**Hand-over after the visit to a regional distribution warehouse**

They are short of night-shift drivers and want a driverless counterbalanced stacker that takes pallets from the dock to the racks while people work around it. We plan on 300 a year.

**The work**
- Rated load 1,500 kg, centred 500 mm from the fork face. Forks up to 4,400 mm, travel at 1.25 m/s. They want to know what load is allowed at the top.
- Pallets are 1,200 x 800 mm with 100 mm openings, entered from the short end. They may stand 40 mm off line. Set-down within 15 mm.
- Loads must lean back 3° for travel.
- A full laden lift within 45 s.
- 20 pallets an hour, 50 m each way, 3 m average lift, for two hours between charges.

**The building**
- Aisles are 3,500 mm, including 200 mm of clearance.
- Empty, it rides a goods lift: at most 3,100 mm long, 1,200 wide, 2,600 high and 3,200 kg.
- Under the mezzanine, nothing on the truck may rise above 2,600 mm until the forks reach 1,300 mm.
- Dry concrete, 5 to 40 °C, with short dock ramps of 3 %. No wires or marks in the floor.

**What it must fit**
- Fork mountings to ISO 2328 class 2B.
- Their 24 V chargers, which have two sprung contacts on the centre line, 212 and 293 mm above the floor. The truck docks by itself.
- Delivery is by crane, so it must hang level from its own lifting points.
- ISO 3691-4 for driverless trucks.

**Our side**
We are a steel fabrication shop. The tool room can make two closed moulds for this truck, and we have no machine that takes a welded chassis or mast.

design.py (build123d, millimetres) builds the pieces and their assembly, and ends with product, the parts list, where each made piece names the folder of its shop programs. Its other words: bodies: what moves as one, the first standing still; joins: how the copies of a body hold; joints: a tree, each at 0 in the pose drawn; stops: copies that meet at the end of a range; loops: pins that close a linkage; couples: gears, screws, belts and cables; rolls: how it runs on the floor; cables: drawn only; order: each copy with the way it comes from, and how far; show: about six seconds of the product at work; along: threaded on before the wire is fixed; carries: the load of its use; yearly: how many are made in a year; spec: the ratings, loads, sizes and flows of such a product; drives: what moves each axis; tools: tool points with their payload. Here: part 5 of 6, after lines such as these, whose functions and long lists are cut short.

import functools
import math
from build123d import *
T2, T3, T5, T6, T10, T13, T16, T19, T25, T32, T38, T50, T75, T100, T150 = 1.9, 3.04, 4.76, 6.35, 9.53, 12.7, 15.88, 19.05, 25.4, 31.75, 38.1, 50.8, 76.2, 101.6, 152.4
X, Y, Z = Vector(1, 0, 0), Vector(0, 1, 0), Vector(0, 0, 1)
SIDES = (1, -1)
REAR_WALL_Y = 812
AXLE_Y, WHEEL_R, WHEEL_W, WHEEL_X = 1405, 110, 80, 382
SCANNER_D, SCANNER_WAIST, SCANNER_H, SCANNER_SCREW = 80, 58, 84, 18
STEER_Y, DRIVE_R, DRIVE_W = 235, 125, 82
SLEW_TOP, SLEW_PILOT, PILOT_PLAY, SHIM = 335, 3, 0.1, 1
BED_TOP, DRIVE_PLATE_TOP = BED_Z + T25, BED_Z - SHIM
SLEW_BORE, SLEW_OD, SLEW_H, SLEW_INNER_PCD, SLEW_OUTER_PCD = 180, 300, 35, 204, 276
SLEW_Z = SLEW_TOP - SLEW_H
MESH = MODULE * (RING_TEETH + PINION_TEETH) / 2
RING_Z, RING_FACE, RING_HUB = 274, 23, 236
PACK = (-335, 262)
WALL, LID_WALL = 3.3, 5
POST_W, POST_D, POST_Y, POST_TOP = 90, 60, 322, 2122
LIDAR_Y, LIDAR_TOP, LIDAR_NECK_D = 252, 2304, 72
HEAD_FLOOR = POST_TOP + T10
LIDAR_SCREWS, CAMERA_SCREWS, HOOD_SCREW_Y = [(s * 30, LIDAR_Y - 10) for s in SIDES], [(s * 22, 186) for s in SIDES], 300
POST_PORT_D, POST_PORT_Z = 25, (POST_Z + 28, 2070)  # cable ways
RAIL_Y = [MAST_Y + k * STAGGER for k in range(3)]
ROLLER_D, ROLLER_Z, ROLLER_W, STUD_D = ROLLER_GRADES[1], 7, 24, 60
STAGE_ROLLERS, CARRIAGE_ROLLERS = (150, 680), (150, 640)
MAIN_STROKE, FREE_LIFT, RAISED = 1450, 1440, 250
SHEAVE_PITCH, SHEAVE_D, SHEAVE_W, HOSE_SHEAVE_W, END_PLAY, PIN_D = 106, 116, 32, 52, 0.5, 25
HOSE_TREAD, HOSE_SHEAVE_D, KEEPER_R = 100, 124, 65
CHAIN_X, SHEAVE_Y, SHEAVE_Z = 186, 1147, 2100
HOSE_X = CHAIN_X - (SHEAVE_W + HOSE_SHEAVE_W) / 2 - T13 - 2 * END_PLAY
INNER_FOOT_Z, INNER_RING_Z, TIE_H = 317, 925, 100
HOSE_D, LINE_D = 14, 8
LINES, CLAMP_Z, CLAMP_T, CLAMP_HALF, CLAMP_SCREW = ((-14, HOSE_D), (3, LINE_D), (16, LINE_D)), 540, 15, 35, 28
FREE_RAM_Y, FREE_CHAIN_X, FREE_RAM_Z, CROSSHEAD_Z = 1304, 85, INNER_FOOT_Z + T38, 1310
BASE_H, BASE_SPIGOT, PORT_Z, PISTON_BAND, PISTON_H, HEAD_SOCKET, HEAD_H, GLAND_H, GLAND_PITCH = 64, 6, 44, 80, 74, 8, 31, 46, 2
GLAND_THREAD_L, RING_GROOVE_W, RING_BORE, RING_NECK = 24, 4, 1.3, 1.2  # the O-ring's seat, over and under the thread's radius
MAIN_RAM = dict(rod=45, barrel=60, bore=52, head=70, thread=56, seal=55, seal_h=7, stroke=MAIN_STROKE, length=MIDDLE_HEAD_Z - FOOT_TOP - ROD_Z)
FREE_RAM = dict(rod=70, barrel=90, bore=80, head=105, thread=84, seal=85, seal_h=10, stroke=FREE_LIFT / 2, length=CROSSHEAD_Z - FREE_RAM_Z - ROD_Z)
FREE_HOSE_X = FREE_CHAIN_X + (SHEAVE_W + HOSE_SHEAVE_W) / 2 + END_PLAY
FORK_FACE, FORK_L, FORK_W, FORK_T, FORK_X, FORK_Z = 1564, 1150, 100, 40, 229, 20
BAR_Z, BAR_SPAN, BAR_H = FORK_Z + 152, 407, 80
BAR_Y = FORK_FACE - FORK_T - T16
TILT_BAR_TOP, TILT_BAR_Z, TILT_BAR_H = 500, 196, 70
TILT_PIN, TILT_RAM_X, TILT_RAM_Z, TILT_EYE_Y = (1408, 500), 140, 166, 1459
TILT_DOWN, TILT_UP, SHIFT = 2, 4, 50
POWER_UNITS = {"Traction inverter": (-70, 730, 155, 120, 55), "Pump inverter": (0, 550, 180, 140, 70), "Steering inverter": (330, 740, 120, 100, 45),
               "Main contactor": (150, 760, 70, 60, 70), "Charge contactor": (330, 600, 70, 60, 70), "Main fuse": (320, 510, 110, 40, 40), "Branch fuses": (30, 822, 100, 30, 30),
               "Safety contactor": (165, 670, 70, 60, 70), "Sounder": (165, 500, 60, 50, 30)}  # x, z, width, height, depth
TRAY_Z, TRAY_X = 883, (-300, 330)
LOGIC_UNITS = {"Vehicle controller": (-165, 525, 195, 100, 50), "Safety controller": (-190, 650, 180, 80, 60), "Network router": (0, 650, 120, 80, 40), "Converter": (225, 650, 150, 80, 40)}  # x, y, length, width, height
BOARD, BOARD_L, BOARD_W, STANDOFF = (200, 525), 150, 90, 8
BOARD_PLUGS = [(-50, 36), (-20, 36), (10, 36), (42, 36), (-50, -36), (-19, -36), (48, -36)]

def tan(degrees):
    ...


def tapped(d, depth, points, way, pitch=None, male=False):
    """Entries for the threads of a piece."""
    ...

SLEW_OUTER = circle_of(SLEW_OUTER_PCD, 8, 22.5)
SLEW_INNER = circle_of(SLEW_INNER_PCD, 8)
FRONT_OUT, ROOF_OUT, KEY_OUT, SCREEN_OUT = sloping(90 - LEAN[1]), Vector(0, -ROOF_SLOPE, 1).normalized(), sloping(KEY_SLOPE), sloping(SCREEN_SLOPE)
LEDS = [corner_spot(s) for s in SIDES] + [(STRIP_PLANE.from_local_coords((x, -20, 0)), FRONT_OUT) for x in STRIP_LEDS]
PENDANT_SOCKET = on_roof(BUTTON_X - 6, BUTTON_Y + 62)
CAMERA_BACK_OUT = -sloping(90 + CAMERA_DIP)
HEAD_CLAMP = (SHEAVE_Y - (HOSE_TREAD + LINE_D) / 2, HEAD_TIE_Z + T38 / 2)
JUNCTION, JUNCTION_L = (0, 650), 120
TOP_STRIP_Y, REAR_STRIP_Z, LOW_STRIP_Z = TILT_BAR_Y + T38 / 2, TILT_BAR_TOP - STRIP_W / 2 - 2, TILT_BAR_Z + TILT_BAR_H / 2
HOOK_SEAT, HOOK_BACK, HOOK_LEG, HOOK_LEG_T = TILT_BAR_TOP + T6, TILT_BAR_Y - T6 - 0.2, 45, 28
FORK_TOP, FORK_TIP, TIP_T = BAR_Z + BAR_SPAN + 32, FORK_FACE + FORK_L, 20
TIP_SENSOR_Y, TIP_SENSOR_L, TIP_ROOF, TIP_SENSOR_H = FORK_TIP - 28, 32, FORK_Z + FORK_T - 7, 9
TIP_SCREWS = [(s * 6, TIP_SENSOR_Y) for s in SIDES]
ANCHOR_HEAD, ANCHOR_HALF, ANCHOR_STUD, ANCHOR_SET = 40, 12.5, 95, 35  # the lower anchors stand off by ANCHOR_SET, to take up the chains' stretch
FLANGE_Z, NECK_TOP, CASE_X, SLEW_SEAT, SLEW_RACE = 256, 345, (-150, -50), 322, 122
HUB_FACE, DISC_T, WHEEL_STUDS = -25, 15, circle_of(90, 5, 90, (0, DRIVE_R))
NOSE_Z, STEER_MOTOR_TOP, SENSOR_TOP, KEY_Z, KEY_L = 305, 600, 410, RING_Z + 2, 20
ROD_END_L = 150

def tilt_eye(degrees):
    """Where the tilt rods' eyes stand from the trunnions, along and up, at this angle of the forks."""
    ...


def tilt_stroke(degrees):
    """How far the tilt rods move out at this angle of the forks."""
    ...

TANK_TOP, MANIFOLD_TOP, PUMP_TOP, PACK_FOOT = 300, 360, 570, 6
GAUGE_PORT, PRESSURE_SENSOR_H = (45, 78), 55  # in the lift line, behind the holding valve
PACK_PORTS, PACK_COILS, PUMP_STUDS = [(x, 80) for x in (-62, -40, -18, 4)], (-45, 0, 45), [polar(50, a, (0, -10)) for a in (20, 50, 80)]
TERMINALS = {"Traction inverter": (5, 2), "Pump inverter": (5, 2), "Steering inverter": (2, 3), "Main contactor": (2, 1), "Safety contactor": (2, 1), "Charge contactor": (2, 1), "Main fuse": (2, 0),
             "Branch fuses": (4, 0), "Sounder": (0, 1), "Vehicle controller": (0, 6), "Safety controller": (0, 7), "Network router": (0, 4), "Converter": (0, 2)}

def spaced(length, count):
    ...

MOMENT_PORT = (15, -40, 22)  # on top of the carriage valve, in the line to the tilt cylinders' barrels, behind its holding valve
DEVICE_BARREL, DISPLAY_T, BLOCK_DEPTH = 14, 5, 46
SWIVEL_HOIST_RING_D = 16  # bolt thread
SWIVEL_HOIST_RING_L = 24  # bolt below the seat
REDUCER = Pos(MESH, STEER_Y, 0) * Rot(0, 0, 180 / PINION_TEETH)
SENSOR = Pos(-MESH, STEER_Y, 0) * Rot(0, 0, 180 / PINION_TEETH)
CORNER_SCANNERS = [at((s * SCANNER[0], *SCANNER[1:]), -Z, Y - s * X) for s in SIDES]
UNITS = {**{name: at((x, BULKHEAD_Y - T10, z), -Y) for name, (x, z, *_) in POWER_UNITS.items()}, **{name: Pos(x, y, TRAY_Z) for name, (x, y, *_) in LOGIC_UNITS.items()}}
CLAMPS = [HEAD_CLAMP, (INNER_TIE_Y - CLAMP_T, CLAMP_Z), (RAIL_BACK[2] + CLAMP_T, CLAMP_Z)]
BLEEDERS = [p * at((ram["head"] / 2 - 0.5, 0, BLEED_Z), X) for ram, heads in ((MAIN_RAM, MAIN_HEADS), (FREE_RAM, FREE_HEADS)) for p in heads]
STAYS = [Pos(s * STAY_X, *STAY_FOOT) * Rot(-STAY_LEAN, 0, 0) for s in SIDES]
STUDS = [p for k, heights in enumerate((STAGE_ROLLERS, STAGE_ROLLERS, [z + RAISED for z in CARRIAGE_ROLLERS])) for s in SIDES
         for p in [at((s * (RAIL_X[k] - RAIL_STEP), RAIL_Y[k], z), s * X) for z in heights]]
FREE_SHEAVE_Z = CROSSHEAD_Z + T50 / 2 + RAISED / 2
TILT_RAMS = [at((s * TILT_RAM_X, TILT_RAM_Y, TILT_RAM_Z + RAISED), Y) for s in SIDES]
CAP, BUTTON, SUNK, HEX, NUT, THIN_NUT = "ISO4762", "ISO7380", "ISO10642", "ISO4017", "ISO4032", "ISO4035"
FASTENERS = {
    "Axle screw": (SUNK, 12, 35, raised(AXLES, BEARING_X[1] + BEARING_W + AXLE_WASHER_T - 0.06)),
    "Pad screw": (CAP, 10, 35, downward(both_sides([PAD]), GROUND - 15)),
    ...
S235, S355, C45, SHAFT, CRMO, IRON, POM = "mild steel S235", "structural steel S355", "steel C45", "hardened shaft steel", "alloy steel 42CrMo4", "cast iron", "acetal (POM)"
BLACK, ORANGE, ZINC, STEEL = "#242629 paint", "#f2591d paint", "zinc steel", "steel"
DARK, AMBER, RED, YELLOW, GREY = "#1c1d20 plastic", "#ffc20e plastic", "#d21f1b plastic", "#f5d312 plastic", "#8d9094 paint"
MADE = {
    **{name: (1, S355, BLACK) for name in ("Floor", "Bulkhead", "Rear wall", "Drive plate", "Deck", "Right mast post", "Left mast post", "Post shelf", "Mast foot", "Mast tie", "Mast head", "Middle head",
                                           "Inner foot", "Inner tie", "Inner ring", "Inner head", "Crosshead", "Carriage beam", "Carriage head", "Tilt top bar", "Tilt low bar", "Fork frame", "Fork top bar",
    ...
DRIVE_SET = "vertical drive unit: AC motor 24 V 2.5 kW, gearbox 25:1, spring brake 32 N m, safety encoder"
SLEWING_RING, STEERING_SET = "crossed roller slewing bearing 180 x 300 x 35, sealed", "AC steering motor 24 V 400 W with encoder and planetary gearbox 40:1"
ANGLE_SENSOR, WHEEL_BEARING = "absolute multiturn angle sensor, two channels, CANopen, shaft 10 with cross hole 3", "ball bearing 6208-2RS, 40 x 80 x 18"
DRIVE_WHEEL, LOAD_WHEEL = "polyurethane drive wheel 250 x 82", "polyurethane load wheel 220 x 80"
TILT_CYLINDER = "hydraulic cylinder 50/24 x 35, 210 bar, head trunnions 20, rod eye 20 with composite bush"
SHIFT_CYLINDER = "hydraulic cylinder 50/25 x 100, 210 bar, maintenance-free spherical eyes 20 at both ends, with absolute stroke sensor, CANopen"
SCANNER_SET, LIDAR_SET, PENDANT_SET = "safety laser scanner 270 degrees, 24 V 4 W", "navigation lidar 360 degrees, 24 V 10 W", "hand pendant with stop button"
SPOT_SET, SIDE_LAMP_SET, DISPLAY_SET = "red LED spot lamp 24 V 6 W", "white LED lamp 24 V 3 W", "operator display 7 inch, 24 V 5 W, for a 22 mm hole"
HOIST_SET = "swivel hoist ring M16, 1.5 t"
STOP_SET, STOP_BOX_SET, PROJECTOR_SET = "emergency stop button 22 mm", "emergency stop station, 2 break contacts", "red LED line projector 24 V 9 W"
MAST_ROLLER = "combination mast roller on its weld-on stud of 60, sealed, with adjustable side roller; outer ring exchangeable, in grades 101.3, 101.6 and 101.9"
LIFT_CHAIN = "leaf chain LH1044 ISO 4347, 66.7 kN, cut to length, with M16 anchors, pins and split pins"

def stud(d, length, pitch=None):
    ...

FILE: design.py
BARREL = stud(22, DEVICE_BARREL, 1)
BLOCK_THREAD = tapped(22, DEVICE_BARREL + 1 - WALL, [(0, 0, -WALL)], -Z, 1)

# name: count, what is bought, finish, grams, threads
BOUGHT = {
    "Battery": (1, "LiFePO4 battery 24 V 210 Ah in a steel case, with protection circuit, thermistors and plug", "#33363a paint", 75000),
    "Hydraulic pack": (1, "hydraulic power pack: AC motor 24 V 3 kW, gear pump, 11 litre tank, filter, relief valve 180 bar, valves", GREY, 38000,
                       tapped(12, 15, [(*GAUGE_PORT, MANIFOLD_TOP)], -Z, 1.5)),
    "Gearbox": (1, DRIVE_SET, "#3c4a5a paint", 30000, tapped(10, RING_Z - FLANGE_Z, [(x, y, RING_Z) for x, y in SLEW_INNER], -Z)),
    "Traction motor": (1, DRIVE_SET, GREY, 28000), "Brake": (1, DRIVE_SET, "blackened steel", 4000), "Motor encoder": (1, DRIVE_SET, "aluminium", 300),
    "Output hub": (1, DRIVE_SET, STEEL, 3600, tapped(12, DISC_T + 16, [(HUB_FACE, y, z) for y, z in WHEEL_STUDS], X, male=True)),
    "Drive rim": (1, DRIVE_WHEEL, BLACK, 6700), "Drive tread": (1, DRIVE_WHEEL, "#8a5a3a plastic", 1800),
    "Load hub": (2, LOAD_WHEEL, "#3a322c paint", 11000), "Load tread": (2, LOAD_WHEEL, "#9a6a50 plastic", 1100),
    "Bearing inner ring": (4, WHEEL_BEARING, STEEL, 150), "Bearing outer ring": (4, WHEEL_BEARING, STEEL, 220),
    "Slewing inner ring": (1, SLEWING_RING, STEEL, 5200), "Slewing outer ring": (1, SLEWING_RING, STEEL, 5800, tapped(10, SLEW_H - 2, [(x, y, SLEW_TOP) for x, y in SLEW_OUTER], -Z)),
    "Steering motor": (1, STEERING_SET, GREY, 9000), "Steering shaft": (1, STEERING_SET, STEEL, 300, tapped(8, 19.5, [(0, 0, RING_Z + 0.5)], Z)), "Key": (1, "parallel key DIN 6885 B 6x6x20", STEEL, 6),
    "Angle sensor": (1, ANGLE_SENSOR, "aluminium", 550), "Sensor shaft": (1, ANGLE_SENSOR, STEEL, 40), "Sensor pin": (1, "slotted spring pin ISO 8752 3 x 24, heavy duty, 6.32 kN", "blackened steel", 0.8),
    "Roller stud": (12, MAST_ROLLER, STEEL, 770), "Roller": (12, MAST_ROLLER, STEEL, 960),
    "Chain anchor": (8, LIFT_CHAIN, "blackened steel", 260, stud(16, ANCHOR_STUD)), "Chain end": (8, LIFT_CHAIN, "blackened steel", 80), "Anchor pin": (8, LIFT_CHAIN, STEEL, 8),
    "Fork": (2, "fork arm ISO 2328 2B, 100 x 40 x 1150, forged, quenched and tempered, tested to ISO 2330, with cable groove and sensor pocket", BLACK, 50500,
             tapped(16, FORK_TOP - BAR_Z - BAR_SPAN, [(0, BAR_Y + T16 / 2, FORK_TOP)], -Z) + tapped(3, FORK_Z + FORK_T - TIP_ROOF, [(x, y, TIP_ROOF) for x, y in TIP_SCREWS], Z)),
    "Sheave bush": (4, "wrapped composite bush 25 x 28 x 25", "bronze", 22), "Tilt bush": (2, "wrapped composite bush 22 x 25 x 25", "bronze", 18),
    "Trunnion bush": (4, "wrapped composite bush 20 x 23 x 25", "bronze", 16),
    "Sheave circlip": (3, "circlip DIN 471 25 x 1.2", "blackened steel", 2), "Pivot circlip": (8, "circlip DIN 471 20 x 1.2", "blackened steel", 1.3),
    "Tilt circlip": (2, "circlip DIN 471 22 x 1.2", "blackened steel", 1.5),
    "Main rod seal": (2, "rod seal 45 x 55 x 7, rubber NBR", "black rubber", 6), "Main wiper": (2, "snap-in wiper 45 x 53 x 4, rubber NBR", "black rubber", 4), "Main O-ring": (2, "ORING 53x3", "black rubber", 1.5),
    "Free rod seal": (1, "rod seal 70 x 85 x 10, rubber NBR", "black rubber", 20), "Free wiper": (1, "snap-in wiper 70 x 78 x 4, rubber NBR", "black rubber", 6), "Free O-ring": (1, "ORING 81x3", "black rubber", 2),
    "Main guide tape": (2, "guide tape 15 x 2.5 x 152, PTFE with bronze", "#6b4a2b plastic", 18), "Free guide tape": (1, "guide tape 15 x 2.5 x 240, PTFE with bronze", "#6b4a2b plastic", 28),
    "Burst valve": (3, "hose burst valve, taper thread M16 x 1.5", ZINC, 60, stud(16, 12, 1.5)), "Bleed screw": (3, "bleed screw with hexagon socket, taper thread M8 x 1, 250 bar", ZINC, 2.5, stud(8, 8, 1)),
    "Pressure sensor": (1, "safety pressure transmitter 250 bar, two channels, PL d, M12 x 1.5, 24 V", STEEL, 130, stud(12, 12, 1.5)),
    "Rod end": (2, "long rod end 20, M20 x 1.5", "blackened steel", 600, tapped(20, ROD_END_L - 60, [(0, 0, ROD_END_L)], -Z, 1.5, True)),
    "Tilt cylinder": (2, TILT_CYLINDER, BLACK, 1750), "Tilt rod": (2, TILT_CYLINDER, "chrome", 750), "Tilt eye bush": (2, TILT_CYLINDER, "bronze", 16),
    "Shift cylinder": (1, SHIFT_CYLINDER, BLACK, 2300), "Shift rod": (1, SHIFT_CYLINDER, "chrome", 1200), "Shift ball": (2, SHIFT_CYLINDER, STEEL, 95),
    "Carriage valve": (1, "6/2 selector valve 24 V 30 W with load-holding valves, gauge port M12 x 1.5 in the tilt line and sensor hub", BLACK, 2800, tapped(12, 15, [MOMENT_PORT], Y, 1.5)),
    "Moment sensor": (1, "safety pressure transmitter 250 bar, PL d, CANopen Safety, M12 x 1.5, 24 V", STEEL, 130, stud(12, 12, 1.5)),
    "Wire encoder": (2, "safety draw-wire encoder 2 m, two channels, PL d, CANopen Safety, 24 V", "#3a3d42 paint", 450), "Pallet camera": (1, "3D pallet camera 24 V 5 W", DARK, 300),
    "Tip sensor": (2, "flat photoelectric sensor 24 V with its lead", DARK, 12), "Tilt sensor": (1, "inclinometer 0.1 degree, CANopen, 24 V", DARK, 90),
    "Mast switch": (1, "inductive safety switch, range 12, 24 V", DARK, 220),
    "Traction inverter": (1, "AC traction inverter 24 V 240 A with brake output, CANopen", DARK, 1300), "Pump inverter": (1, "AC pump inverter 24 V 350 A, CANopen", DARK, 1800),
    "Steering inverter": (1, "AC steering inverter 24 V 50 A, CANopen", DARK, 700), "Charge contactor": (1, "contactor 24 V 150 A", DARK, 500),
    "Main contactor": (1, "main contactor 24 V 400 A with mirror contact", DARK, 750), "Safety contactor": (1, "contactor 24 V 400 A with mirror contact", DARK, 750),
    "Main fuse": (1, "fuse 250 A in its holder", "white plastic", 150), "Branch fuses": (1, "fuses 50 A and 15 A in their holder", "white plastic", 90), "Sounder": (1, "sounder 24 V 3 W", DARK, 120),
    "Vehicle controller": (1, "AGV vehicle controller 24 V 8 W", "#2a4f8f paint", 1100), "Safety controller": (1, "modular safety controller PL e with CANopen Safety, 24 V 7 W", YELLOW, 700),
    "Network router": (1, "5G router with Ethernet switch, 24 V 8 W", GREY, 450), "Converter": (1, "isolated DC converter 24 V to 24 V 250 W, fused", "aluminium", 700),
    "Bed shim": (4, "laminated shim 17 x 40 x 1, peeled to fit", STEEL, 8),
    "Standoff": (4, "spacer sleeve 3.2 x 6 x 8", "brass", 1), "Lid sleeve": (2, "spacer sleeve 6.3 x 8 x 5", "brass", 1),
    "Scanner base": (5, SCANNER_SET, YELLOW, 550, tapped(5, 12, [(s * SCANNER_SCREW, 0, 0) for s in SIDES], Z)), "Scanner head": (5, SCANNER_SET, DARK, 100),
    "Lidar": (1, LIDAR_SET, "#2c2e32 paint", 900, tapped(5, 14, [(x, y - LIDAR_Y, HEAD_FLOOR) for x, y in LIDAR_SCREWS], Z)), "Lidar window": (1, LIDAR_SET, "#b3201c plastic", 100),
    "Camera": (1, "3D obstacle camera 24 V 8 W with mounting ears", "#34373b paint", 450),
    "Spot lamp": (1, SPOT_SET, BLACK, 300, stud(6, 8)), "Spot lens": (1, SPOT_SET, "#ff3b30 plastic", 20),
    "Side lamp": (2, SIDE_LAMP_SET, BLACK, 110, stud(12, 12)), "Side lens": (2, SIDE_LAMP_SET, "#fffbe8 plastic", 12),
    "Line projector": (2, PROJECTOR_SET, BLACK, 345, stud(6, 9)), "Line lens": (2, PROJECTOR_SET, "#ffd9cf plastic", 5), "Signal LED": (4, "amber push-in panel LED 8 mm with barbs, 24 V 1 W", AMBER, 5),
    "Aerial": (1, "5G aerial with swivel, M8 stud", DARK, 40, stud(8, 11)),
    "Display": (1, DISPLAY_SET, DARK, 300, BARREL), "Screen": (1, DISPLAY_SET, "#b9c4e6 plastic", 30), "Display module": (1, DISPLAY_SET, DARK, 60, BLOCK_THREAD),
    "Key switch": (3, "key switch 22 mm with its key", "chrome", 70, BARREL), "Reset button": (1, "push button 22 mm", "chrome", 30, BARREL), "Selector": (1, "selector switch 22 mm", DARK, 30, BARREL),
    "Console stop": (1, STOP_SET, YELLOW, 30, BARREL), "Console stop knob": (1, STOP_SET, RED, 20),
    "Contact block": (6, "two-channel contact block with fixing collar, 24 V 4 A", DARK, 35, BLOCK_THREAD),
    "Disconnect switch": (1, "knob of the battery disconnect switch", RED, 60, BARREL), "Disconnect block": (1, "battery disconnect switch 250 A", DARK, 450, BLOCK_THREAD),
    "Pendant socket": (1, "panel connector M12, 8 poles, with its plug", DARK, 30, stud(12, 14, 1)), "Socket nut": (1, "panel nut M12 x 1", "brass", 4, tapped(12, 4, [(0, 0, 0)], Z, 1)),
    "Cover insert": (4, "knurled press-in insert M5 with flange", "brass", 4, tapped(5, 9, [(0, 0, -3)], Z)),
    "Post grommet": (2, "grommet for a 25 hole, rubber NBR", "black rubber", 3), "Lead grommet": (6, "grommet for a 9 hole, rubber NBR", "black rubber", 0.5),
    "Pendant": (1, PENDANT_SET, DARK, 600), "Pendant stop": (1, PENDANT_SET, YELLOW, 30),
    "Stop box": (2, STOP_BOX_SET, YELLOW, 160), "Stop knob": (2, STOP_BOX_SET, RED, 20),
    "Hoist ring": (2, HOIST_SET, ORANGE, 345), "Hoist ring collar": (2, HOIST_SET, ORANGE, 108),
    "Hoist ring bolt": (2, HOIST_SET, ORANGE, 132, stud(SWIVEL_HOIST_RING_D, SWIVEL_HOIST_RING_L)),
}
COUNT = {**{name: row[0] for name, row in {**MADE, **BOUGHT}.items()}, **{name: len(row[3]) for name, row in FASTENERS.items()}}

GRADES = {"Fork": CRMO, "Roller stud": S355, "Main guide tape": "PTFE", "Free guide tape": "PTFE", **dict.fromkeys(("Hoist ring", "Hoist ring collar", "Hoist ring bolt"), "alloy steel")}

# Threads between made pieces
PLANNED_THREADS = {
    **{f"{size} ram head": tapped(ram["thread"], GLAND_THREAD_L, [(0, 0, 0)], Z, GLAND_PITCH) for size, ram in (("Main", MAIN_RAM), ("Free", FREE_RAM))},
    **{f"{size} ram gland": tapped(ram["thread"], GLAND_THREAD_L, [(0, 0, 0)], Z, GLAND_PITCH, True) for size, ram in (("Main", MAIN_RAM), ("Free", FREE_RAM))},
}


def pieces():
    listed = {name: {"folder": name.lower().replace(" ", "_").replace("-", "_"), "material": material, "finish": finish} for name, (_, material, finish) in MADE.items()}
    for name, threads in PLANNED_THREADS.items():
        listed[name]["threads"] = threads
    for name, (_, *row) in BOUGHT.items():
        listed[name] = dict(zip(("bought", "finish", "grams", "threads"), row))
        if "rubber" in row[1]:
            listed[name]["material"] = "rubber NBR"
        if name in GRADES:
            listed[name]["material"] = GRADES[name]
        if "circlip" in name or name == "Sensor pin":
            listed[name].update(material="spring steel", flexible=True)
    for name, (standard, d, length, _) in FASTENERS.items():
        size = f"M{d}x{length}" if length else "M20x1.5" if d == 20 else f"M{d}"
        listed[name] = {"bought": f"{standard} {size}", "finish": ZINC if standard == HEX or name in ("Panel screw", "Contact screw", "Switch screw", "Camera screw") else "blackened steel"}
    return listed


def copies(*names):
    """Copies from names: "Roller" stands for all of them, "Roller-3" for one, "Roller-3..4" for a run."""
    found = []
    for name in names:
        piece, _, numbers = (name, "", f"1..{COUNT[name]}") if name in COUNT else name.rpartition("-")
        first, _, last = numbers.partition("..")
        found += [f"{piece}-{k}" for k in range(int(first), int(last or first) + 1)]
    return found


def joined(how, name, *others):
    """Joins the copies of a piece to those of each other piece, in their order: right to right, left to left."""
    pairs = []
    for other in others:
        many, few = sorted((copies(name), copies(other)), key=len, reverse=True)
        pairs += [[copy, few[k * len(few) // len(many)], how] for k, copy in enumerate(many)]
    return pairs


SHEAVES = {k: ("middle stage", SHEAVE_Y, SHEAVE_Z) if k < 3 else ("free ram", FREE_RAM_Y, FREE_SHEAVE_Z) for k in range(1, 5)}
SHEAVE_X = {"chain": (CHAIN_X, -CHAIN_X, FREE_CHAIN_X, -FREE_CHAIN_X), "hose": (HOSE_X, -HOSE_X, FREE_HOSE_X, -FREE_HOSE_X)}

MIDDLE_RAILS, INNER_RAILS = [(f"Right stage rail-{k}", f"Left stage rail-{k}") for k in (1, 2)]
NAMED_SIDES = list(zip((1, 2), SIDES, ("right", "left")))
ROLLER_CARRIERS = [carrier for carrier in ("middle stage", "inner stage", "carriage") for _ in range(4)]


def chain_ends(numbers):
    return [f"{piece}-{numbers}" for piece in ("Chain anchor", "Chain end", "Anchor pin")]


BODIES = {
    "chassis": ["Floor-1"],
    "drive unit": copies("Gearbox", "Traction motor", "Brake", "Motor encoder", "Slewing inner ring", "Ring gear", "Ring gear screw"),
    "drive wheel": copies("Output hub", "Drive rim", "Drive tread", "Wheel nut"),
    "steering pinion": copies("Steering shaft", "Key", "Steering pinion", "Pinion washer", "Pinion screw"),
    "sensor pinion": copies("Sensor shaft", "Sensor pinion", "Sensor pin"),
    "right wheel": copies("Load hub-1", "Load tread-1", "Bearing outer ring-1..2", "Hub cap-1"),
    "left wheel": copies("Load hub-2", "Load tread-2", "Bearing outer ring-3..4", "Hub cap-2"),
    "middle stage": copies(*MIDDLE_RAILS, "Middle tie", "Middle head", "Sheave bracket", "Roller stud-1..4", "Main ram rod", "Main ram piston", "Main guide tape", "Piston screw-1..2", "Rod screw",
                           "Sheave pin", "Sheave circlip-1..2", "Sheave set screw", "Stage stop", "Rail stop screw-1..4", "Switch flag"),
    "inner stage": copies(*INNER_RAILS, "Inner foot", "Inner tie", "Inner ring", "Anchor beam", "Hose tie", "Inner head", "Roller stud-5..8", "Free ram base", "Free ram barrel", "Free ram head", "Free ram gland",
                          "Free rod seal", "Free wiper", "Free O-ring", "Free ram screw", "Burst valve-3", "Bleed screw-3", *chain_ends("3..6"), "Anchor nut-3..6", "Anchor lock nut-3..6",
                          "Wire encoder-2", "Encoder screw-3..4", "Carriage stop", "Rail stop screw-5..8", "Line clamp-5..12", "Clamp plate-3..6", "Clamp bolt", "Clamp nut"),
    "free ram": copies("Free ram rod", "Free ram piston", "Free guide tape", "Piston screw-3", "Crosshead", "Chain keeper", "Crosshead screw", "Crosshead pin", "Sheave circlip-3", "Crosshead set screw"),
    **{f"chain sheave {k}": copies(f"Chain sheave-{k}", f"Sheave bush-{k}") for k in SHEAVES},
    **{f"hose sheave {k}": copies(f"Hose sheave-{k}") for k in SHEAVES},
    **{f"roller {k}": copies(f"Roller-{k}") for k in range(1, len(STUDS) + 1)},
    "carriage": copies("Carriage side", "Carriage beam", "Carriage head", "Anchor lug", "Roller stud-9..12", "Tilt bush", "Tilt block", "Trunnion bush", "Tilt cylinder screw", "Carriage valve", "Valve screw", "Moment sensor",
                       *chain_ends("7..8"), "Anchor nut-7..8", "Anchor lock nut-7..8"),
    "tilt frame": copies("Tilt upright", "Tilt top bar", "Tilt low bar", "Tilt lug", "Wear strip", "Strip screw", "Shift lug-1..2", "Shift cylinder", "Shift ball-1", "Pivot pin-5..7", "Pivot circlip-5..7",
                         "Pivot set screw-1..6", "Tilt pin", "Tilt circlip", "Tilt set screw", "Tilt sensor", "Tilt sensor screw"),
    **{f"{side} tilt cylinder": copies(f"Tilt cylinder-{k}") for k, _, side in NAMED_SIDES},
    **{f"{side} tilt rod": copies(f"Tilt rod-{k}", f"Tilt eye bush-{k}") for k, _, side in NAMED_SIDES},
    "forks": copies("Fork frame", "Fork top bar", "Fork low bar", "Shift hook", "Shift lug-3..4", "Shift rod", "Shift ball-2", "Pivot pin-8", "Pivot circlip-8", "Pivot set screw-7..8", "Keeper", "Keeper screw",
                    "Pallet camera", "Pallet camera screw", "Fork", "Fork lock screw", "Fork stop screw", "Tip sensor", "Tip sensor screw"),
}

WELDS = [
    ("Floor", "Skirt", "Bulkhead", "Rear wall", "Side plate", "Cheek", "Leg end"), ("Side plate", "Skirt", "Bulkhead", "Rear wall", "Drive plate", "Deck", "Leg top", "Leg end"),
    ("Drive plate", "Skirt", "Bulkhead"), ("Rear wall", "Deck", "Cheek", "Right mast post", "Left mast post", "Stay foot lug"), ("Cheek", "Leg top", "Leg end"), ("Deck", "Stay foot lug"),
    ("Right mast post", "Leg top-1"), ("Left mast post", "Leg top-2"), ("Post shelf", "Bulkhead", "Shelf gusset", "Console bracket"), ("Shelf gusset", "Bulkhead"),
    ("Side box", "Side box lid", "Box sleeve"), ("Post", "Post flange", "Head plate", "Cable hook", "Lamp pad", "Pendant cradle"),
    ("Side plate", "Hoist boss"), ("Deck", "Lid rest"), ("Scanner bay", "Floor", "Scanner bay roof"), ("Console bracket", "Console nut"), ("Right ram guard", "Ram steady-1"), ("Left ram guard", "Ram steady-2"),
    ("Skirt", "Panel lug"), ("Scanner bay roof", "Scanner cover lug"), ("Scanner guard", "Guard post", "Scanner holder"), ("Camera bracket", "Camera cheek", "Bracket nut"),
    ("Right ram guard", "Right outer rail", "Mast foot", "Mast tie", "Mast head"), ("Left ram guard", "Left outer rail", "Mast foot", "Mast tie", "Mast head"),
    ("Right outer rail", "Mast foot", "Trunnion-1"), ("Left outer rail", "Mast foot", "Trunnion-2"), ("Mast head", "Stay head lug"),
    *[(name, "Middle tie", "Middle head", studs) for name, studs in zip(MIDDLE_RAILS, ("Roller stud-1..2", "Roller stud-3..4"))], ("Middle head", "Sheave bracket"), (MIDDLE_RAILS[0], "Switch flag"),
    *[(name, "Inner foot", "Inner tie", "Hose tie", "Inner ring", "Anchor beam", "Inner head", studs) for name, studs in zip(INNER_RAILS, ("Roller stud-5..6", "Roller stud-7..8"))],
    ("Inner foot", "Inner tie"), ("Inner ring", "Anchor beam"), ("Crosshead", "Chain keeper"),
    ("Main ram barrel", "Main ram base", "Main ram head"), ("Free ram barrel", "Free ram base", "Free ram head"), ("Stay tube", "Stay plug", "Stay clevis"),
    ("Carriage side", "Carriage beam", "Carriage head", "Roller stud-9..12"), ("Carriage beam", "Anchor lug"),
    ("Tilt upright", "Tilt top bar", "Tilt low bar"), ("Tilt low bar", "Tilt lug"), ("Tilt upright-2", "Shift lug-1..2"), ("Fork frame", "Fork top bar", "Fork low bar", "Shift hook", "Shift lug-3..4"),
]
JOINS = [
    *[j for row in WELDS for j in joined("weld", *row)],
    *joined("press", "Load hub", "Bearing outer ring"), *joined("snap", "Hub cap", "Load hub"), *joined("press", "Sheave bush", "Chain sheave"), *joined("press", "Tilt bush", "Carriage side"),
    *joined("snap", "Pivot circlip", "Pivot pin"), *joined("snap", "Tilt circlip", "Tilt pin"), *joined("snap", "Sheave circlip-1..2", "Sheave pin"), *joined("snap", "Sheave circlip-3", "Crosshead pin"),
    *joined("press", "Sensor pin", "Sensor shaft", "Sensor pinion"), *joined("press", "Trunnion bush", "Tilt block"),
    *joined("glue", "End cover", "Light strip", "Right corner lamp", "Left corner lamp"), *joined("glue", "Head hood", "Hood window"), *joined("press", "End cover", "Cover insert", "Signal LED"),
    *joined("rests", "Pendant", "Pendant cradle"),
]

TILT_AT, FREE_RANGE = [0, TILT_PIN[0], TILT_PIN[1] + RAISED], [-RAISED, FREE_LIFT - RAISED]
RAM_RANGE, TILT_RANGE = [z / 2 for z in FREE_RANGE], [tilt_stroke(-TILT_DOWN), tilt_stroke(TILT_UP)]
TILT_SWING = [round(math.degrees(math.atan2(eye.Y, eye.X)), 2) for eye in (tilt_eye(-TILT_DOWN), tilt_eye(TILT_UP))]


def joint(name, kind, base, moves, point, axis, span=None):
    return {"name": name, "type": kind, "on": base, "moves": moves, "at": list(point), "axis": list(axis), **({"range": span} if span else {})}


JOINTS = [
    joint("steering", "hinge", "chassis", "drive unit", (0, STEER_Y, SLEW_Z + SLEW_H / 2), Z, [-90, 90]),
    joint("traction", "hinge", "drive unit", "drive wheel", (0, STEER_Y, DRIVE_R), X),
    joint("steering pinion", "hinge", "chassis", "steering pinion", (MESH, STEER_Y, NOSE_Z), Z),
    joint("sensor pinion", "hinge", "chassis", "sensor pinion", (-MESH, STEER_Y, NOSE_Z), Z),
    *[joint(f"{side} wheel", "hinge", "chassis", f"{side} wheel", (s * (WHEEL_X + WHEEL_W / 2), AXLE_Y, WHEEL_R), X) for _, s, side in NAMED_SIDES],
    joint("main lift", "slide", "chassis", "middle stage", (0, RAIL_Y[0], STAGE_ROLLERS[1]), Z, [0, MAIN_STROKE]),
    joint("inner stage", "slide", "middle stage", "inner stage", (0, RAIL_Y[1], STAGE_ROLLERS[1]), Z, [0, MAIN_STROKE]),
    joint("carriage", "slide", "inner stage", "carriage", (0, RAIL_Y[2], CARRIAGE_ROLLERS[1]), Z, FREE_RANGE),
    joint("free lift", "slide", "inner stage", "free ram", (0, FREE_RAM_Y, CROSSHEAD_Z), Z, RAM_RANGE),
    joint("fork tilt", "hinge", "carriage", "tilt frame", TILT_AT, X, [-TILT_DOWN, TILT_UP]),
    *[joint(f"{side} tilt cylinder", "hinge", "carriage", f"{side} tilt cylinder", TILT_RAMS[k - 1].position, X, TILT_SWING) for k, _, side in NAMED_SIDES],
    *[joint(f"{side} tilt rod", "slide", f"{side} tilt cylinder", f"{side} tilt rod", TILT_RAMS[k - 1].position, Y, TILT_RANGE) for k, _, side in NAMED_SIDES],
    joint("side shift", "slide", "tilt frame", "forks", (0, TOP_STRIP_Y, TILT_BAR_TOP + RAISED), X, [-SHIFT, SHIFT]),
    *[joint(f"{kind} sheave {k}", "hinge", carrier, f"{kind} sheave {k}", (xs[k - 1], y, z), X) for kind, xs in SHEAVE_X.items() for k, (carrier, y, z) in SHEAVES.items()],
    *[joint(f"roller {k}", "hinge", carrier, f"roller {k}", (place * Pos(0, 0, ROLLER_Z + ROLLER_W / 2)).position, X) for k, (carrier, place) in enumerate(zip(ROLLER_CARRIERS, STUDS), 1)],
]
STOPS = [
    *[{"joint": name, "at": value, "between": [f"{size} ram piston-1", f"{size} ram {end}-1"]}
      for name, size, span in (("main lift", "Main", [0, MAIN_STROKE]), ("free lift", "Free", RAM_RANGE)) for value, end in zip(span, ("base", "gland"))],
    *[{"joint": f"{side} tilt rod", "at": value, "between": [f"Tilt rod-{k}", f"Tilt cylinder-{k}"]} for k, _, side in NAMED_SIDES for value in TILT_RANGE],
    *[{"joint": "side shift", "at": s * SHIFT, "between": ["Shift rod-1", "Shift cylinder-1"]} for s in SIDES],
]


# ---------------------------------------------------------------- order of assembly

def put(way, travel, *names):
    return [{"put": copies(*names), "from": list(way), "travel": travel}]


def each(way, travel, *names):
    return [step for name in names for step in put(way, travel, name)]


def aside(travel, *names, way=1):
    """Right copies come from the right and left ones from the left; with way -1, both from the middle."""
    steps = []
    for name in names:
        found = copies(name)
        half = len(found) // 2
        steps += put(X * way, travel, *found[:half]) + put(-X * way, travel, *found[half:])
    return steps


def led(name, *moves):
    return [{"put": copies(name), "path": [list(move) for move in moves]}]


def screw(*names):
    """Screws and nuts go on along their own axes."""
    steps = []
    for name in names:
        ways = {}
        for copy in copies(name):
            piece, _, number = copy.rpartition("-")
            _, d, length, places = FASTENERS[piece]
            way = tuple(round(v, 4) + 0.0 for v in places[int(number) - 1].z_axis.direction)
            ways.setdefault(way, []).append(copy)
        steps += [step for way, group in ways.items() for step in put(way, length + 2 if length else 3 * d, *group)]
    return steps


def first(*names):
    return [{"put": copies(*names)}]


def group(name, steps, *moves):
    """Built aside, then brought in along the moves, which are given from its place outward."""
    return [{"group": name, "steps": steps}, {"put": [f"@{name}"], "path": [list(move) for move in moves]}]


def pinned(pin, clip, way, travel):
    return put(-way, travel, pin) + put(way, 8, clip)


def load_wheel(k, s):
    inner, outer = 2 * k - 1, 2 * k
    return [*put(-s * X, 110, f"Stub axle-{k}"), *put(s * X, 70, f"Axle collar-{k}"),
            *group(f"load wheel {k}", [*first(f"Load hub-{k}", f"Load tread-{k}"), *put(-s * X, 30, f"Bearing inner ring-{inner}", f"Bearing outer ring-{inner}"), *put(s * X, 70, f"Bearing spacer-{k}"),
                                       *put(s * X, 50, f"Bearing inner ring-{outer}", f"Bearing outer ring-{outer}")], s * X * 90),
            *put(s * X, 30, f"Axle washer-{k}"), *screw(f"Axle screw-{k}"), *put(s * X, 30, f"Hub cap-{k}")]


def ram_steps(size, k, number, ram):
    part = lambda name: f"{size} {name}-{k}"
    return [*first(part("ram base")), *each(Z, 20, part("ram barrel"), part("ram head")),
            *group(part("rod"), [*first(part("ram rod")), *put(-Z, 10, part("ram piston")), *screw(f"Piston screw-{number}"),
                                 {"put": copies(part("guide tape")), "in_place": "wound"}], Z * (ram["stroke"] + 150)),
            *group(part("gland"), [*first(part("ram gland")), *each(Z, 30, part("rod seal"), part("wiper")), *put(-Z, 35, part("O-ring")),
                                   *put(BLEEDERS[number - 1].z_axis.direction, 10, f"Bleed screw-{number}")], Z * 700)]


def stay(k):
    way = STAYS[0].z_axis.direction
    return group(f"stay {k}", [*first(f"Stay tube-{k}"), *put(-way, 20, f"Stay plug-{k}"), *put(way, 10, f"Stay clevis-{k}"),
                               *group(f"rod end {k}", [*first(f"Rod end-{k}"), *put(way, 60, f"Stay nut-{k}")], -way * 50)], -way * 60)


def anchored(fixed=(), adjustable=()):
    """A fixed anchor's lock nut follows its nut; an adjustable one's lies on the plate."""
    steps = []
    for k in fixed:
        steps += put(Z, ANCHOR_STUD + 10, *chain_ends(k)) + put(-Z, 75, f"Anchor nut-{k}") + put(-Z, 60, f"Anchor lock nut-{k}")
    for k in adjustable:
        steps += put(Z, 10, f"Anchor lock nut-{k}") + put(Z, ANCHOR_STUD, *chain_ends(k)) + screw(f"Anchor nut-{k}")
    return steps


def rollers(start):
    """The four of a stage or of the carriage."""
    return [step for k in range(start, start + 4) for step in put(STUDS[k - 1].z_axis.direction, 20, f"Roller stud-{k}", f"Roller-{k}")]


def corner_scanner(k):
    return group(f"scanner {k}", [*first(f"Scanner guard-{k}"), *put(Z, 10, f"Guard post-{2 * k - 1}..{2 * k}", f"Scanner holder-{k}"),
                                  *put(-CORNER_SCANNERS[k - 1].x_axis.direction, 80, f"Scanner base-{k}", f"Scanner head-{k}"), *screw(f"Scanner screw-{2 * k - 1}..{2 * k}")], -Z * 120)


def side_scanner(k, s):
    return [*group(f"scanner {k + 2}", [*first(f"Side bracket-{k}"), *put(-Z, 10, f"Scanner base-{k + 2}", f"Scanner head-{k + 2}"), *screw(f"Scanner screw-{2 * k + 3}..{2 * k + 4}")], s * X * 20),
            *screw(f"Side bracket screw-{2 * k - 1}..{2 * k}"),
            *group(f"side box {k}", [*first(f"Side box-{k}"), *put(-s * X, 100, f"Box sleeve-{4 * k - 3}..{4 * k}"), *put(Z, 10, f"Side box lid-{k}"), *put(-Y, 8, f"Lead grommet-{k + 4}")], s * X * 110)]


def fork_scanner():
    return [*group("scanner 5", [*first("Fork scanner bracket"), *put(Z, 60, "Scanner base-5", "Scanner head-5"), *screw("Scanner screw-9..10")], Y * 300), *screw("Fork scanner bracket screw")]


def tilt_ram(k):
    """Its blocks go onto the trunnions first."""
    blocks = [step for n, s in zip((2 * k - 1, 2 * k), SIDES) for step in group(f"tilt block {n}", [*first(f"Tilt block-{n}"), *put(X, 30, f"Trunnion bush-{n}")], s * X * 30)]
    return group(f"tilt ram {k}", [*first(f"Tilt cylinder-{k}", f"Tilt rod-{k}", f"Tilt eye bush-{k}"), *blocks], Y * 100)


def chain_sheave(k):
    return [*first(f"Chain sheave-{k}"), *put(X, 32, f"Sheave bush-{k}")]


CHASSIS_STEPS = [  # the rear and the front weights are craned straight down and bolted fast before the deck and the drive plate shut them in
    *first("Floor"), *each(Z, 20, "Rear wall", "Bulkhead"), *put(Z, 950, "Rear weight"), *screw("Rear weight bolt"), *put(Z, 200, "Front weight"), *screw("Front weight bolt"),
    *group("skirt", [*first("Skirt"), *put(Y, 10, "Panel lug")], -Y * 220),
    *each(Z, 300, "Scanner bay", "Scanner bay roof"), *put(-Z, 140, "Scanner cover lug"), *each(Z, 40, "Drive plate"), *each(Z, 60, "Cheek", "Leg end", "Leg top", "Right mast post", "Left mast post"),
    *aside(20, "Side plate", "Hoist boss"), *put(Z, 20, "Deck"), *put(-Y, 150, "Lid rest"), *put(-Y, 110, "Stay foot lug"), *put(-Y, 20, "Post shelf"), *put(Z, 20, "Shelf gusset"),
    *group("console bracket", [*first("Console bracket"), *screw("Console nut")], -Z * 40), *aside(8, "Lead grommet-3..4"),
    *load_wheel(1, 1), *load_wheel(2, -1), *put(-Z, 20, "Anti-tip pad"), *screw("Pad screw"),
    *put(Z, 1000, "Bay weight"), *screw("Bay weight bolt"), *each(Z, 820, "Battery tray", "Battery slide", "Battery stop"), *screw("Slide screw", "Battery stop screw"),
    *group("charging contact", [*first("Charging panel"), *put(-Y, 10, "Charging block"), *screw("Block screw"), *put(-Y, 10, "Charging plate"), *screw("Contact screw")], -Y * 40), *screw("Panel screw"),
    *put(Z, 10, "Bed shim"), *led("Drive bed", Z * 40, -Y * 420), *screw("Bed bolt"), *put(-Y, 450, "Inverter plate"), *screw("Inverter plate screw"),
    *group("drive unit", [*first("Gearbox", "Traction motor", "Brake", "Motor encoder", "Output hub"), *put(X, 110, "Drive rim", "Drive tread"), *screw("Wheel nut"), *put(Z, 430, "Ring gear"),
                          *put(Z, 400, "Slewing inner ring", "Slewing outer ring"), *screw("Ring gear screw")], -Z * 650),
    *led("Slewing ring screw-2", Z * 60, X * 70, -Y * 400), *led("Slewing ring screw-3", Z * 60, -X * 70, -Y * 400), *screw("Slewing ring screw-1", "Slewing ring screw-4..8"),
    *led("Pump inverter", -Y * 2, X * 230, -Y * 450), *led("Traction inverter", -Y * 2, Z * 30, -Y * 450),
    *put(-Y, 450, *list(POWER_UNITS)[2:]), *screw("Power unit screw"),
    *group("steering motor", [*first("Steering motor", "Steering shaft"), *put(REDUCER.x_axis.direction, 10, "Key"), *each(-Z, 30, "Steering pinion", "Pinion washer"), *screw("Pinion screw")], Z * 110), *screw("Reducer screw"),
    *group("angle sensor", [*first("Angle sensor", "Sensor shaft"), *put(-Z, 30, "Sensor pinion"), *put(SENSOR.x_axis.direction, 30, "Sensor pin")], Z * 100), *screw("Sensor screw"),
    *put(Z, 20, "Hydraulic pack"), *screw("Pack screw"), *put(Z, 15, "Pressure sensor"),
    *group("controls", [*first("Control tray"), *put(Z, 10, *LOGIC_UNITS), *screw("Logic unit screw"), *each(Z, 10, "Standoff", "Interface board"), *screw("Board screw")], Z * 220),
    *screw("Tray screw"),
]
CARRIAGE_STEPS = [*first("Carriage side"), *put(Y, 20, "Carriage beam", "Carriage head"), *put(-Y, 20, "Anchor lug"), *rollers(9), *aside(35, "Tilt bush"),
                  *anchored(adjustable=(7, 8)), *tilt_ram(1), *tilt_ram(2), *screw("Tilt cylinder screw"),
                  *put(Y, 10, "Carriage valve"), *screw("Valve screw"), *put(Z, 15, "Moment sensor")]
CROSSHEAD_STEPS = [*first("Crosshead"), *put(Z, 10, "Chain keeper"), *group("sheave 3", chain_sheave(3), X * 90), *group("sheave 4", chain_sheave(4), -X * 90), *aside(60, "Hose sheave-3..4"),
                   *pinned("Crosshead pin", "Sheave circlip-3", X, 325), *screw("Crosshead set screw")]
# The mast is nested from the inside out, so that each stop is screwed in while its rail's web can still be reached
INNER_STEPS = [
    *first(*INNER_RAILS), *each(-Y, 140, "Inner foot", "Inner tie", "Hose tie", "Inner ring", "Anchor beam", "Inner head"), *rollers(5), *anchored((5, 6), (3, 4)),
    *each(-Y, 10, "Line clamp-7..8", "Line clamp-5..6", "Clamp plate-3..4"), *each(Y, 10, "Line clamp-9..10", "Line clamp-11..12", "Clamp plate-5..6"), *screw("Clamp bolt", "Clamp nut"),
    *group("free ram", ram_steps("Free", 1, 3, FREE_RAM), Z * 1900), *screw("Free ram screw"), *put(-Y, 60, "Burst valve-3"),
    *group("carriage", CARRIAGE_STEPS, Z * 1900), *put(Z, 100, "Carriage stop"), *screw("Rail stop screw-5..8"),
    *group("crosshead", CROSSHEAD_STEPS, Z * 850), *screw("Crosshead screw"), *put(Y, 20, "Wire encoder-2"), *screw("Encoder screw-3..4"),
]
MIDDLE_STEPS = [
    *first(*MIDDLE_RAILS), *each(-Y, 20, "Middle tie", "Middle head"), *put(-Z, 20, "Sheave bracket"), *put(Y, 10, "Switch flag"), *rollers(1),
    *group("inner stage", INNER_STEPS, Z * 2150), *put(Z, 50, "Stage stop"), *screw("Rail stop screw-1..4"),
    *[step for k, s, _ in NAMED_SIDES for step in [*group(f"sheave {k}", chain_sheave(k), -Y * 170), *put(-Y, 170, f"Hose sheave-{k}"), *pinned(f"Sheave pin-{k}", f"Sheave circlip-{k}", s * X, 122)]],
    *screw("Sheave set screw"),
]
MAST_STEPS = [
    *first("Mast foot"), *put(Y, 20, "Right outer rail", "Left outer rail"), *put(-Y, 20, "Right ram guard", "Left ram guard"), *put(-Y, 20, "Mast tie", "Mast head"), *put(-Z, 20, "Stay head lug"),
    *aside(20, "Trunnion"), *put(Z, 650, "Ram steady"), *anchored((1, 2)), *each(Y, 50, "Line clamp-1..2", "Line clamp-3..4", "Clamp plate-1..2"), *screw("Head clamp screw"),
    *[step for k, s, _ in NAMED_SIDES for step in group(f"main ram {k}", ram_steps("Main", k, k, MAIN_RAM), Z * 2120)], *screw("Ram foot screw"), *aside(40, "Burst valve-1..2", way=-1),
    *put(Z, 20, "Wire encoder-1"), *screw("Encoder screw-1..2"), *group("middle stage", MIDDLE_STEPS, Z * 2150), *screw("Rod screw"), *put(X, 20, "Mast switch"), *screw("Switch screw"),
    *[step for k, s, _ in NAMED_SIDES for step in [*stay(k), *pinned(f"Pivot pin-{k + 2}", f"Pivot circlip-{k + 2}", -s * X, 60)]],
]
FORK_FRAME_STEPS = [*first("Fork frame"), *put(Y, 10, "Fork top bar", "Fork low bar"), *put(-Y, 10, "Shift hook", "Shift lug-3..4"), *put(Y, 10, "Pallet camera"), *screw("Pallet camera screw")]
# The side shifter is built on the bench, where its cylinder goes in from behind
TILT_STEPS = [*first("Tilt upright"), *put(Y, 20, "Tilt top bar", "Tilt low bar"), *put(-Z, 20, "Tilt lug"), *put(X, 10, "Shift lug-1..2"),
              *put(Z, 10, "Wear strip-1..2"), *put(-Y, 10, "Wear strip-3..4"), *put(Y, 10, "Wear strip-5..6"), *screw("Strip screw"), *put(X, 10, "Tilt sensor"), *screw("Tilt sensor screw"),
              *group("fork frame", FORK_FRAME_STEPS, Z * (HOOK_LEG + 2), Y * 100), *put(-Z, 30, "Keeper"), *screw("Keeper screw"), *put(-Y, 110, "Shift cylinder", "Shift rod", "Shift ball"),
              *[step for k in (7, 8) for step in led(f"Pivot pin-{k}", Z * 60, -Y * 80) + put(-Z, 8, f"Pivot circlip-{k}")], *screw("Pivot set screw-5..8")]
POST_STEPS = [
    *first("Post flange"), *each(Z, 10, "Post", "Head plate"), *put(X, 15, "Cable hook", "Pendant cradle"), *put(-Y, 10, "Lamp pad"), *put(Y, 8, "Post grommet-1"), *put(-Y, 8, "Post grommet-2"),
    *put(Z, 10, "Lidar", "Lidar window"), *screw("Lidar screw"),
    *group("camera", [*first("Camera bracket"), *screw("Bracket nut"), *aside(10, "Camera cheek"), *put(-CAMERA_BACK_OUT, 35, "Camera"), *screw("Camera screw")], -Y * 50), *screw("Bracket screw"), *put(-Y, 12, "Spot lamp", "Spot lens"),
    *group("hood", [*first("Head hood"), *put(-X, 10, "Hood window"), *put(Y, 15, "Aerial"), *screw("Aerial nut")], Z * 190), *screw("Hood screw"),
]
COVER_STEPS = [*first("End cover"), *aside(8, "Cover insert", way=-1), *[step for k, (_, out) in enumerate(LEDS, 1) for step in put(-out, 8, f"Signal LED-{k}")],
               *put(LEDS[0][1], 10, "Right corner lamp"), *put(LEDS[1][1], 10, "Left corner lamp"), *put(FRONT_OUT, 10, "Light strip")]
CONSOLE_STEPS = [*first("Console"), *put(SCREEN_OUT, 20, "Display", "Screen"), *put(KEY_OUT, 20, "Key switch", "Reset button"), *put(ROOF_OUT, 20, "Selector", "Disconnect switch", "Pendant socket"),
                 *put(ROOF_OUT, 20, "Console stop", "Console stop knob"), *put(-SCREEN_OUT, 14, "Display module"), *put(-KEY_OUT, 14, "Contact block-1..4"), *put(-ROOF_OUT, 14, "Contact block-5..6", "Disconnect block", "Socket nut")]

ORDER = [
    *CHASSIS_STEPS,
    *put(Z, 30, "Saddle half-1..2"), *group("mast", MAST_STEPS, Z * 1000), *put(Z, 30, "Saddle half-3..4"), *screw("Saddle bolt"),
    *[step for k, s, _ in NAMED_SIDES for step in led(f"Pivot pin-{k}", -s * X * 62, -Y * 120, Z * 100) + led(f"Pivot circlip-{k}", s * X * 8, -Y * 120, Z * 100)],
    *fork_scanner(), *group("tilt frame", TILT_STEPS, Y * 120),
    *[step for k, s, _ in NAMED_SIDES for step in pinned(f"Tilt pin-{k}", f"Tilt circlip-{k}", s * X, 60) + pinned(f"Pivot pin-{k + 4}", f"Pivot circlip-{k + 4}", s * X, 60)],
    *screw("Tilt set screw", "Pivot set screw-1..4"), *aside(230, "Fork"), *screw("Fork lock screw", "Fork stop screw"), *put(-Z, 20, "Tip sensor"), *screw("Tip sensor screw"),
    *group("mast cap", [*first("Mast cap"), *aside(8, "Lead grommet-1..2"), *[step for k, s, _ in NAMED_SIDES for step in put(s * X, 15, f"Side lamp-{k}", f"Side lens-{k}")], *screw("Lamp nut")], -Y * 190), *screw("Cap screw"),
    *[step for k, s, _ in NAMED_SIDES for step in put(s * X, 15, f"Line projector-{k}", f"Line lens-{k}") + put(s * X, 10, f"Stop box-{k}", f"Stop knob-{k}")], *screw("Stop box screw"),
    *[step for k, s, _ in NAMED_SIDES for step in side_scanner(k, s) + corner_scanner(k)], *screw("Box screw"),
    *screw("Guard screw"), *led("Right scanner cover", (30, -30, 0)), *led("Left scanner cover", (-30, -30, 0)), *screw("Scanner cover screw"), *group("post", POST_STEPS, Z * 100), *screw("Post screw"), *put(Z, 200, "Pendant", "Pendant stop"),
    *put(X, 820, "Battery"), *screw("Battery screw"), *aside(10, "Battery door"), *screw("Door screw"),
    *group("end cover", COVER_STEPS, -Y * 400), *screw("Cover screw"),
    *[step for k, s, _ in NAMED_SIDES for step in put(s * X, SWIVEL_HOIST_RING_L + 3, f"Hoist ring bolt-{k}", f"Hoist ring collar-{k}", f"Hoist ring-{k}")],
    *group("console", CONSOLE_STEPS, -Y * 380), *screw("Console screw"), *put(Z, 80, "Lid"), *put(Z, 10, "Lid sleeve"), *screw("Lid screw"),
]


# ---------------------------------------------------------------- cables, hoses and chains
#
# Supply rails
#   Battery, 24 V 210 Ah, 300 A peak: disconnect switch, 250 A fuse, safety and main contactor in series, then the three inverters, which share that peak; 35 mm2, motor leads 25 mm2.
#   Steering, 24 V 50 A: from the main contactor through its own 50 A fuse; 6 mm2.
#   Charge, 29 V 100 A: the two copper plates, dead until the charge contactor closes; 25 mm2.
#   Logic, 24 V 10 A, from the converter behind its 15 A fuse: controllers, router, sensors and the interface board.
#   3.3 V 0.3 A, from the interface board's regulator: its processor and CAN transceiver.
# Loads
#   Traction motor, 2.5 kW, 240 A peak: traction inverter, three leads. Its brake (1.5 A) and encoder: the same inverter, one lead each.
#   Steering motor, 400 W, 50 A peak, with its encoder: steering inverter, one lead. Angle sensor: vehicle controller.
#   Pump motor, 3 kW, 300 A peak: pump inverter, three leads. Lift, lowering and auxiliary valves (1.2 A each): interface board.
#   Carriage selector valve (1.2 A): the interface board's SELECT output, behind the stop relay, by a lead of its own over both sheaves.
#   Pallet camera, fork tip sensors, tilt sensor, moment sensor and the side shift's stroke sensor: the carriage's hub, and one bus lead over both sheaves to the safety
#   controller's bus socket, which is linked on to the vehicle controller. Inverters: CANopen from the vehicle controller.
#   Wire encoders, two channels each: that socket, by CANopen Safety; the carriage's by a tee in the bus lead.
#   Lidar, obstacle camera and aerial: router, through the post. Display: vehicle controller. Pendant: safety controller.
#   Charge contactor, sounder, spot lamp, side lamps, projectors and signal LEDs: interface board.
# Safety controller
#   Inputs: the five scanners, console stop, both mast stops, the pendant's stop, the three key switches, the reset button and the mode selector (two
#   channels each), both wire encoders, the mast switch, the pressure and moment sensors, the second channels of the traction encoder and the angle sensor, and both
#   contactors' mirror contacts. Outputs: one for each contactor, the three inverters' enable inputs and the interface board's relay. Either contactor
#   alone makes the inverters dead and closes the brake. After a stop they close again only when the reset button has been pressed and let go (ISO 13849-1).
#   The wire encoders give the safe fork height, which sets the load and speed allowed. The mast switch checks them: it must be on with the middle stage
#   down and off with it up, or the truck stops.
#   The pressure sensor weighs the load, and lifting and travel are barred over 110 % of the load chart: 98 bar in the free lift, and 135 bar from the last
#   10 mm of the free lift on, where the main rams take over. Lowering stops when the pressure falls under that of the empty carriage or stages, which is
#   a slack chain.
#   The moment sensor reads the tilt cylinders' barrels: 78 bar with the rated load at 500, and 89 with it at 600. Lifting and travel are
#   also barred above the moment that the load chart's weight for that fork height has at 500.
#   Forks first, the fork-end scanner guards the lane. While the forks are under 250 mm, or their pallet hides that scanner, the speed is held to 0.3 m/s
#   (ISO 3691-4).
# Oil
#   Pack to the main rams by one hose and a tee, and to the free ram by one over the mast. At rated load the free ram lifts at 91 bar
#   and the main rams at 126, so the carriage rises first. Two more hoses reach the carriage valve, which feeds tilt or side shift.
#   The hoses are thermoplastic mast hose, SAE 100R18, 210 bar: bore 8 (least bend radius 45) and bore 4 (25). Under the hose tie the free ram's goes on as steel pipe.
# Lugs, hose fittings, ties and the trim on the edges of the cable ways are left out, and the charging leads end on the plates they are brazed to

LEAD, RED_LEAD, ORANGE_LEAD, CHAIN = "black rubber", "#b01e18 rubber", "#d96a14 rubber", "blackened steel"
LOOM_Z, WINDOW_Z, GAP_Y, REAR_Y, HOSE_BEND = 968, 922, 395, REAR_WALL_Y + 60, 52


def run(d, finish, *corners):
    """A cable by its corners (x, y, z) or (x, y, z, bend radius); a body's name hands the corners after it to that body."""
    body, stops = "chassis", []
    for corner in corners:
        if isinstance(corner, str):
            body = corner
        else:
            x, y, z, *radius = corner
            stops.append((body, Vector(x, y, z), radius[0] if radius else HOSE_BEND if d == HOSE_D else 3.3 * d))
    ways = [(b[1] - a[1]).normalized() for a, b in zip(stops, stops[1:])]
    through = [(*stops[0][:2], ways[0])]
    for k, (body, point, radius) in enumerate(stops[1:-1], 1):
        back = radius * tan(ways[k - 1].get_angle(ways[k]) / 2)
        through += [(body, point - ways[k - 1] * back, ways[k - 1]), (body, point + ways[k] * back, ways[k])]
    through.append((*stops[-1][:2], ways[-1]))
    kept = [b for a, b in zip([None, *through], through) if a is None or (b[1] - a[1]).dot(a[2]) > 0.5]
    return {"d": d, "finish": finish, "through": [[body, [round(v, 1) for v in point], [round(v, 3) for v in way]] for body, point, way in kept]}


def terminal(name, kind, k, lift):
    length, width, height = {**POWER_UNITS, **LOGIC_UNITS}[name][2:]
    row = width / 4 * (1 - 2 * kind) if all(TERMINALS[name]) else 0
    return (UNITS[name] * Pos(spaced(length, TERMINALS[name][kind])[k], row, height + lift)).position


def lug(name, k, d=12):
    return terminal(name, 0, k, d / 2)


def plug(name, k=0):
    return terminal(name, 1, k, 0)


def header(k):
    """The plugs along the interface board's front and back edges."""
    return Vector(BOARD[0] + BOARD_PLUGS[k][0], BOARD[1] + BOARD_PLUGS[k][1], TRAY_Z + STANDOFF + 12)


def forward(start, x, z=WINDOW_Z):
    """From a plug on the tray through the bulkhead."""
    return [start, (start.X, start.Y, LOOM_Z), (x, 460, LOOM_Z), (x, 460, z), (x, GAP_Y, z)]


def rearward(start, x):
    """From a plug on the tray through the rear wall."""
    return [start, (start.X, start.Y, LOOM_Z), (x, 740, LOOM_Z), (x, REAR_Y, LOOM_Z)]


def linked(a, b):
    return run(5, LEAD, a, (a.X, a.Y, LOOM_Z + 10), (b.X, b.Y, LOOM_Z + 10), b)


def into(end, way, length=22):
    return [Vector(end) + Vector(way) * length, end]


def over(body, x, y, z, radius=SHEAVE_PITCH / 2):
    """Over a sheave, from its rear to its front."""
    return [body, *[(x, y + s * radius, z + radius, radius) for s in (-1, 1)]]


def over_mast(x, d):
    """From the body through the clamp in the mast's head, over the middle stage's sheave and down to the clamp behind the hose tie."""
    radius = (HOSE_TREAD + d) / 2
    return [(x, HEAD_CLAMP[0], LOOM_Z), (x, *HEAD_CLAMP), (x, SHEAVE_Y - radius, SHEAVE_Z - 30), *over("middle stage", x, SHEAVE_Y, SHEAVE_Z, radius),
            "inner stage", (x, SHEAVE_Y + radius, CLAMP_Z + 70), (x, *CLAMPS[1])]


def over_crosshead(x, to_x):
    """Under the hose tie, up through the clamp in front of it, over the crosshead's sheave and to the carriage valve."""
    (rear, _), (front, _), radius = CLAMPS[1], CLAMPS[2], (HOSE_TREAD + LINE_D) / 2
    turn, under, u = CLAMP_Z - 56, JUNCTION[1] + RAISED - 110, x - math.copysign(HOSE_X - FREE_HOSE_X, x)
    return [(x, rear, turn, (front - rear) / 2), (x, front, turn, (front - rear) / 2), (x, front, CLAMP_Z + 60), (u, front, INNER_RING_Z), *over("free ram", u, FREE_RAM_Y, FREE_SHEAVE_Z, radius), "carriage",
            (u, FREE_RAM_Y + radius, under), (u, 1415, under), (to_x, 1415, under), (to_x, 1415, under + 70)]


def from_pack(k, x):
    """From a port of the power pack over the battery and through the rear wall."""
    px, py = PACK[0] + PACK_PORTS[k][0], PACK[1] + PACK_PORTS[k][1]
    y = 790 - 20 * k
    return [(px, py, DRIVE_PLATE_TOP + MANIFOLD_TOP + 22), (px, py, WINDOW_Z), (px, 490, WINDOW_Z), (px, 590, LOOM_Z - 14), (px, y - 70, LOOM_Z - 14), (x, y - 70, LOOM_Z - 14), (x, REAR_Y, LOOM_Z - 14)]


def down_post(k, *start):
    x, y = 7 * (k % 2) - 3.5, POST_Y + 4 + 7 * (k // 2)
    z = POST_PORT_Z[0] + 4 - 8 * (k // 2)
    return [*start[:-1], (x, y, start[-1]), (x, y, z), (x, 460, z), (x, 460, LOOM_Z)]


def onto(end):
    return [(end.X, end.Y, LOOM_Z), end]


def from_console(place, depth, x):
    end = (place * Pos(0, 0, -depth)).position
    out = (place * Pos(0, 0, -depth - 20)).position
    return [end, out, (x, out.Y + 50, WINDOW_Z), (x, 460, WINDOW_Z), (x, 460, LOOM_Z)]


def coiled(d, radius, pitch, start, *points):
    """A coiled lead along a curve."""
    curve = Edge.make_spline([Vector(p) for p in points])
    steps = 4 * int(curve.length / pitch)
    spots, side = [], X
    for k in range(steps + 1):
        way = curve % (k / steps)
        side = (side - way * side.dot(way)).normalized()
        out = side * math.cos(k * math.pi / 2) + way.cross(side) * math.sin(k * math.pi / 2)
        spots.append((curve @ (k / steps) + out * radius, (way.cross(out) * 2 * math.pi * radius + way * pitch).normalized()))
    through = [*start, *spots, (PENDANT_SOCKET + ROOF_OUT * 24, -ROOF_OUT)]
    return {"d": d, "finish": LEAD, "through": [["chassis", [round(v, 1) for v in point], [round(v, 3) for v in way]] for point, way in through]}
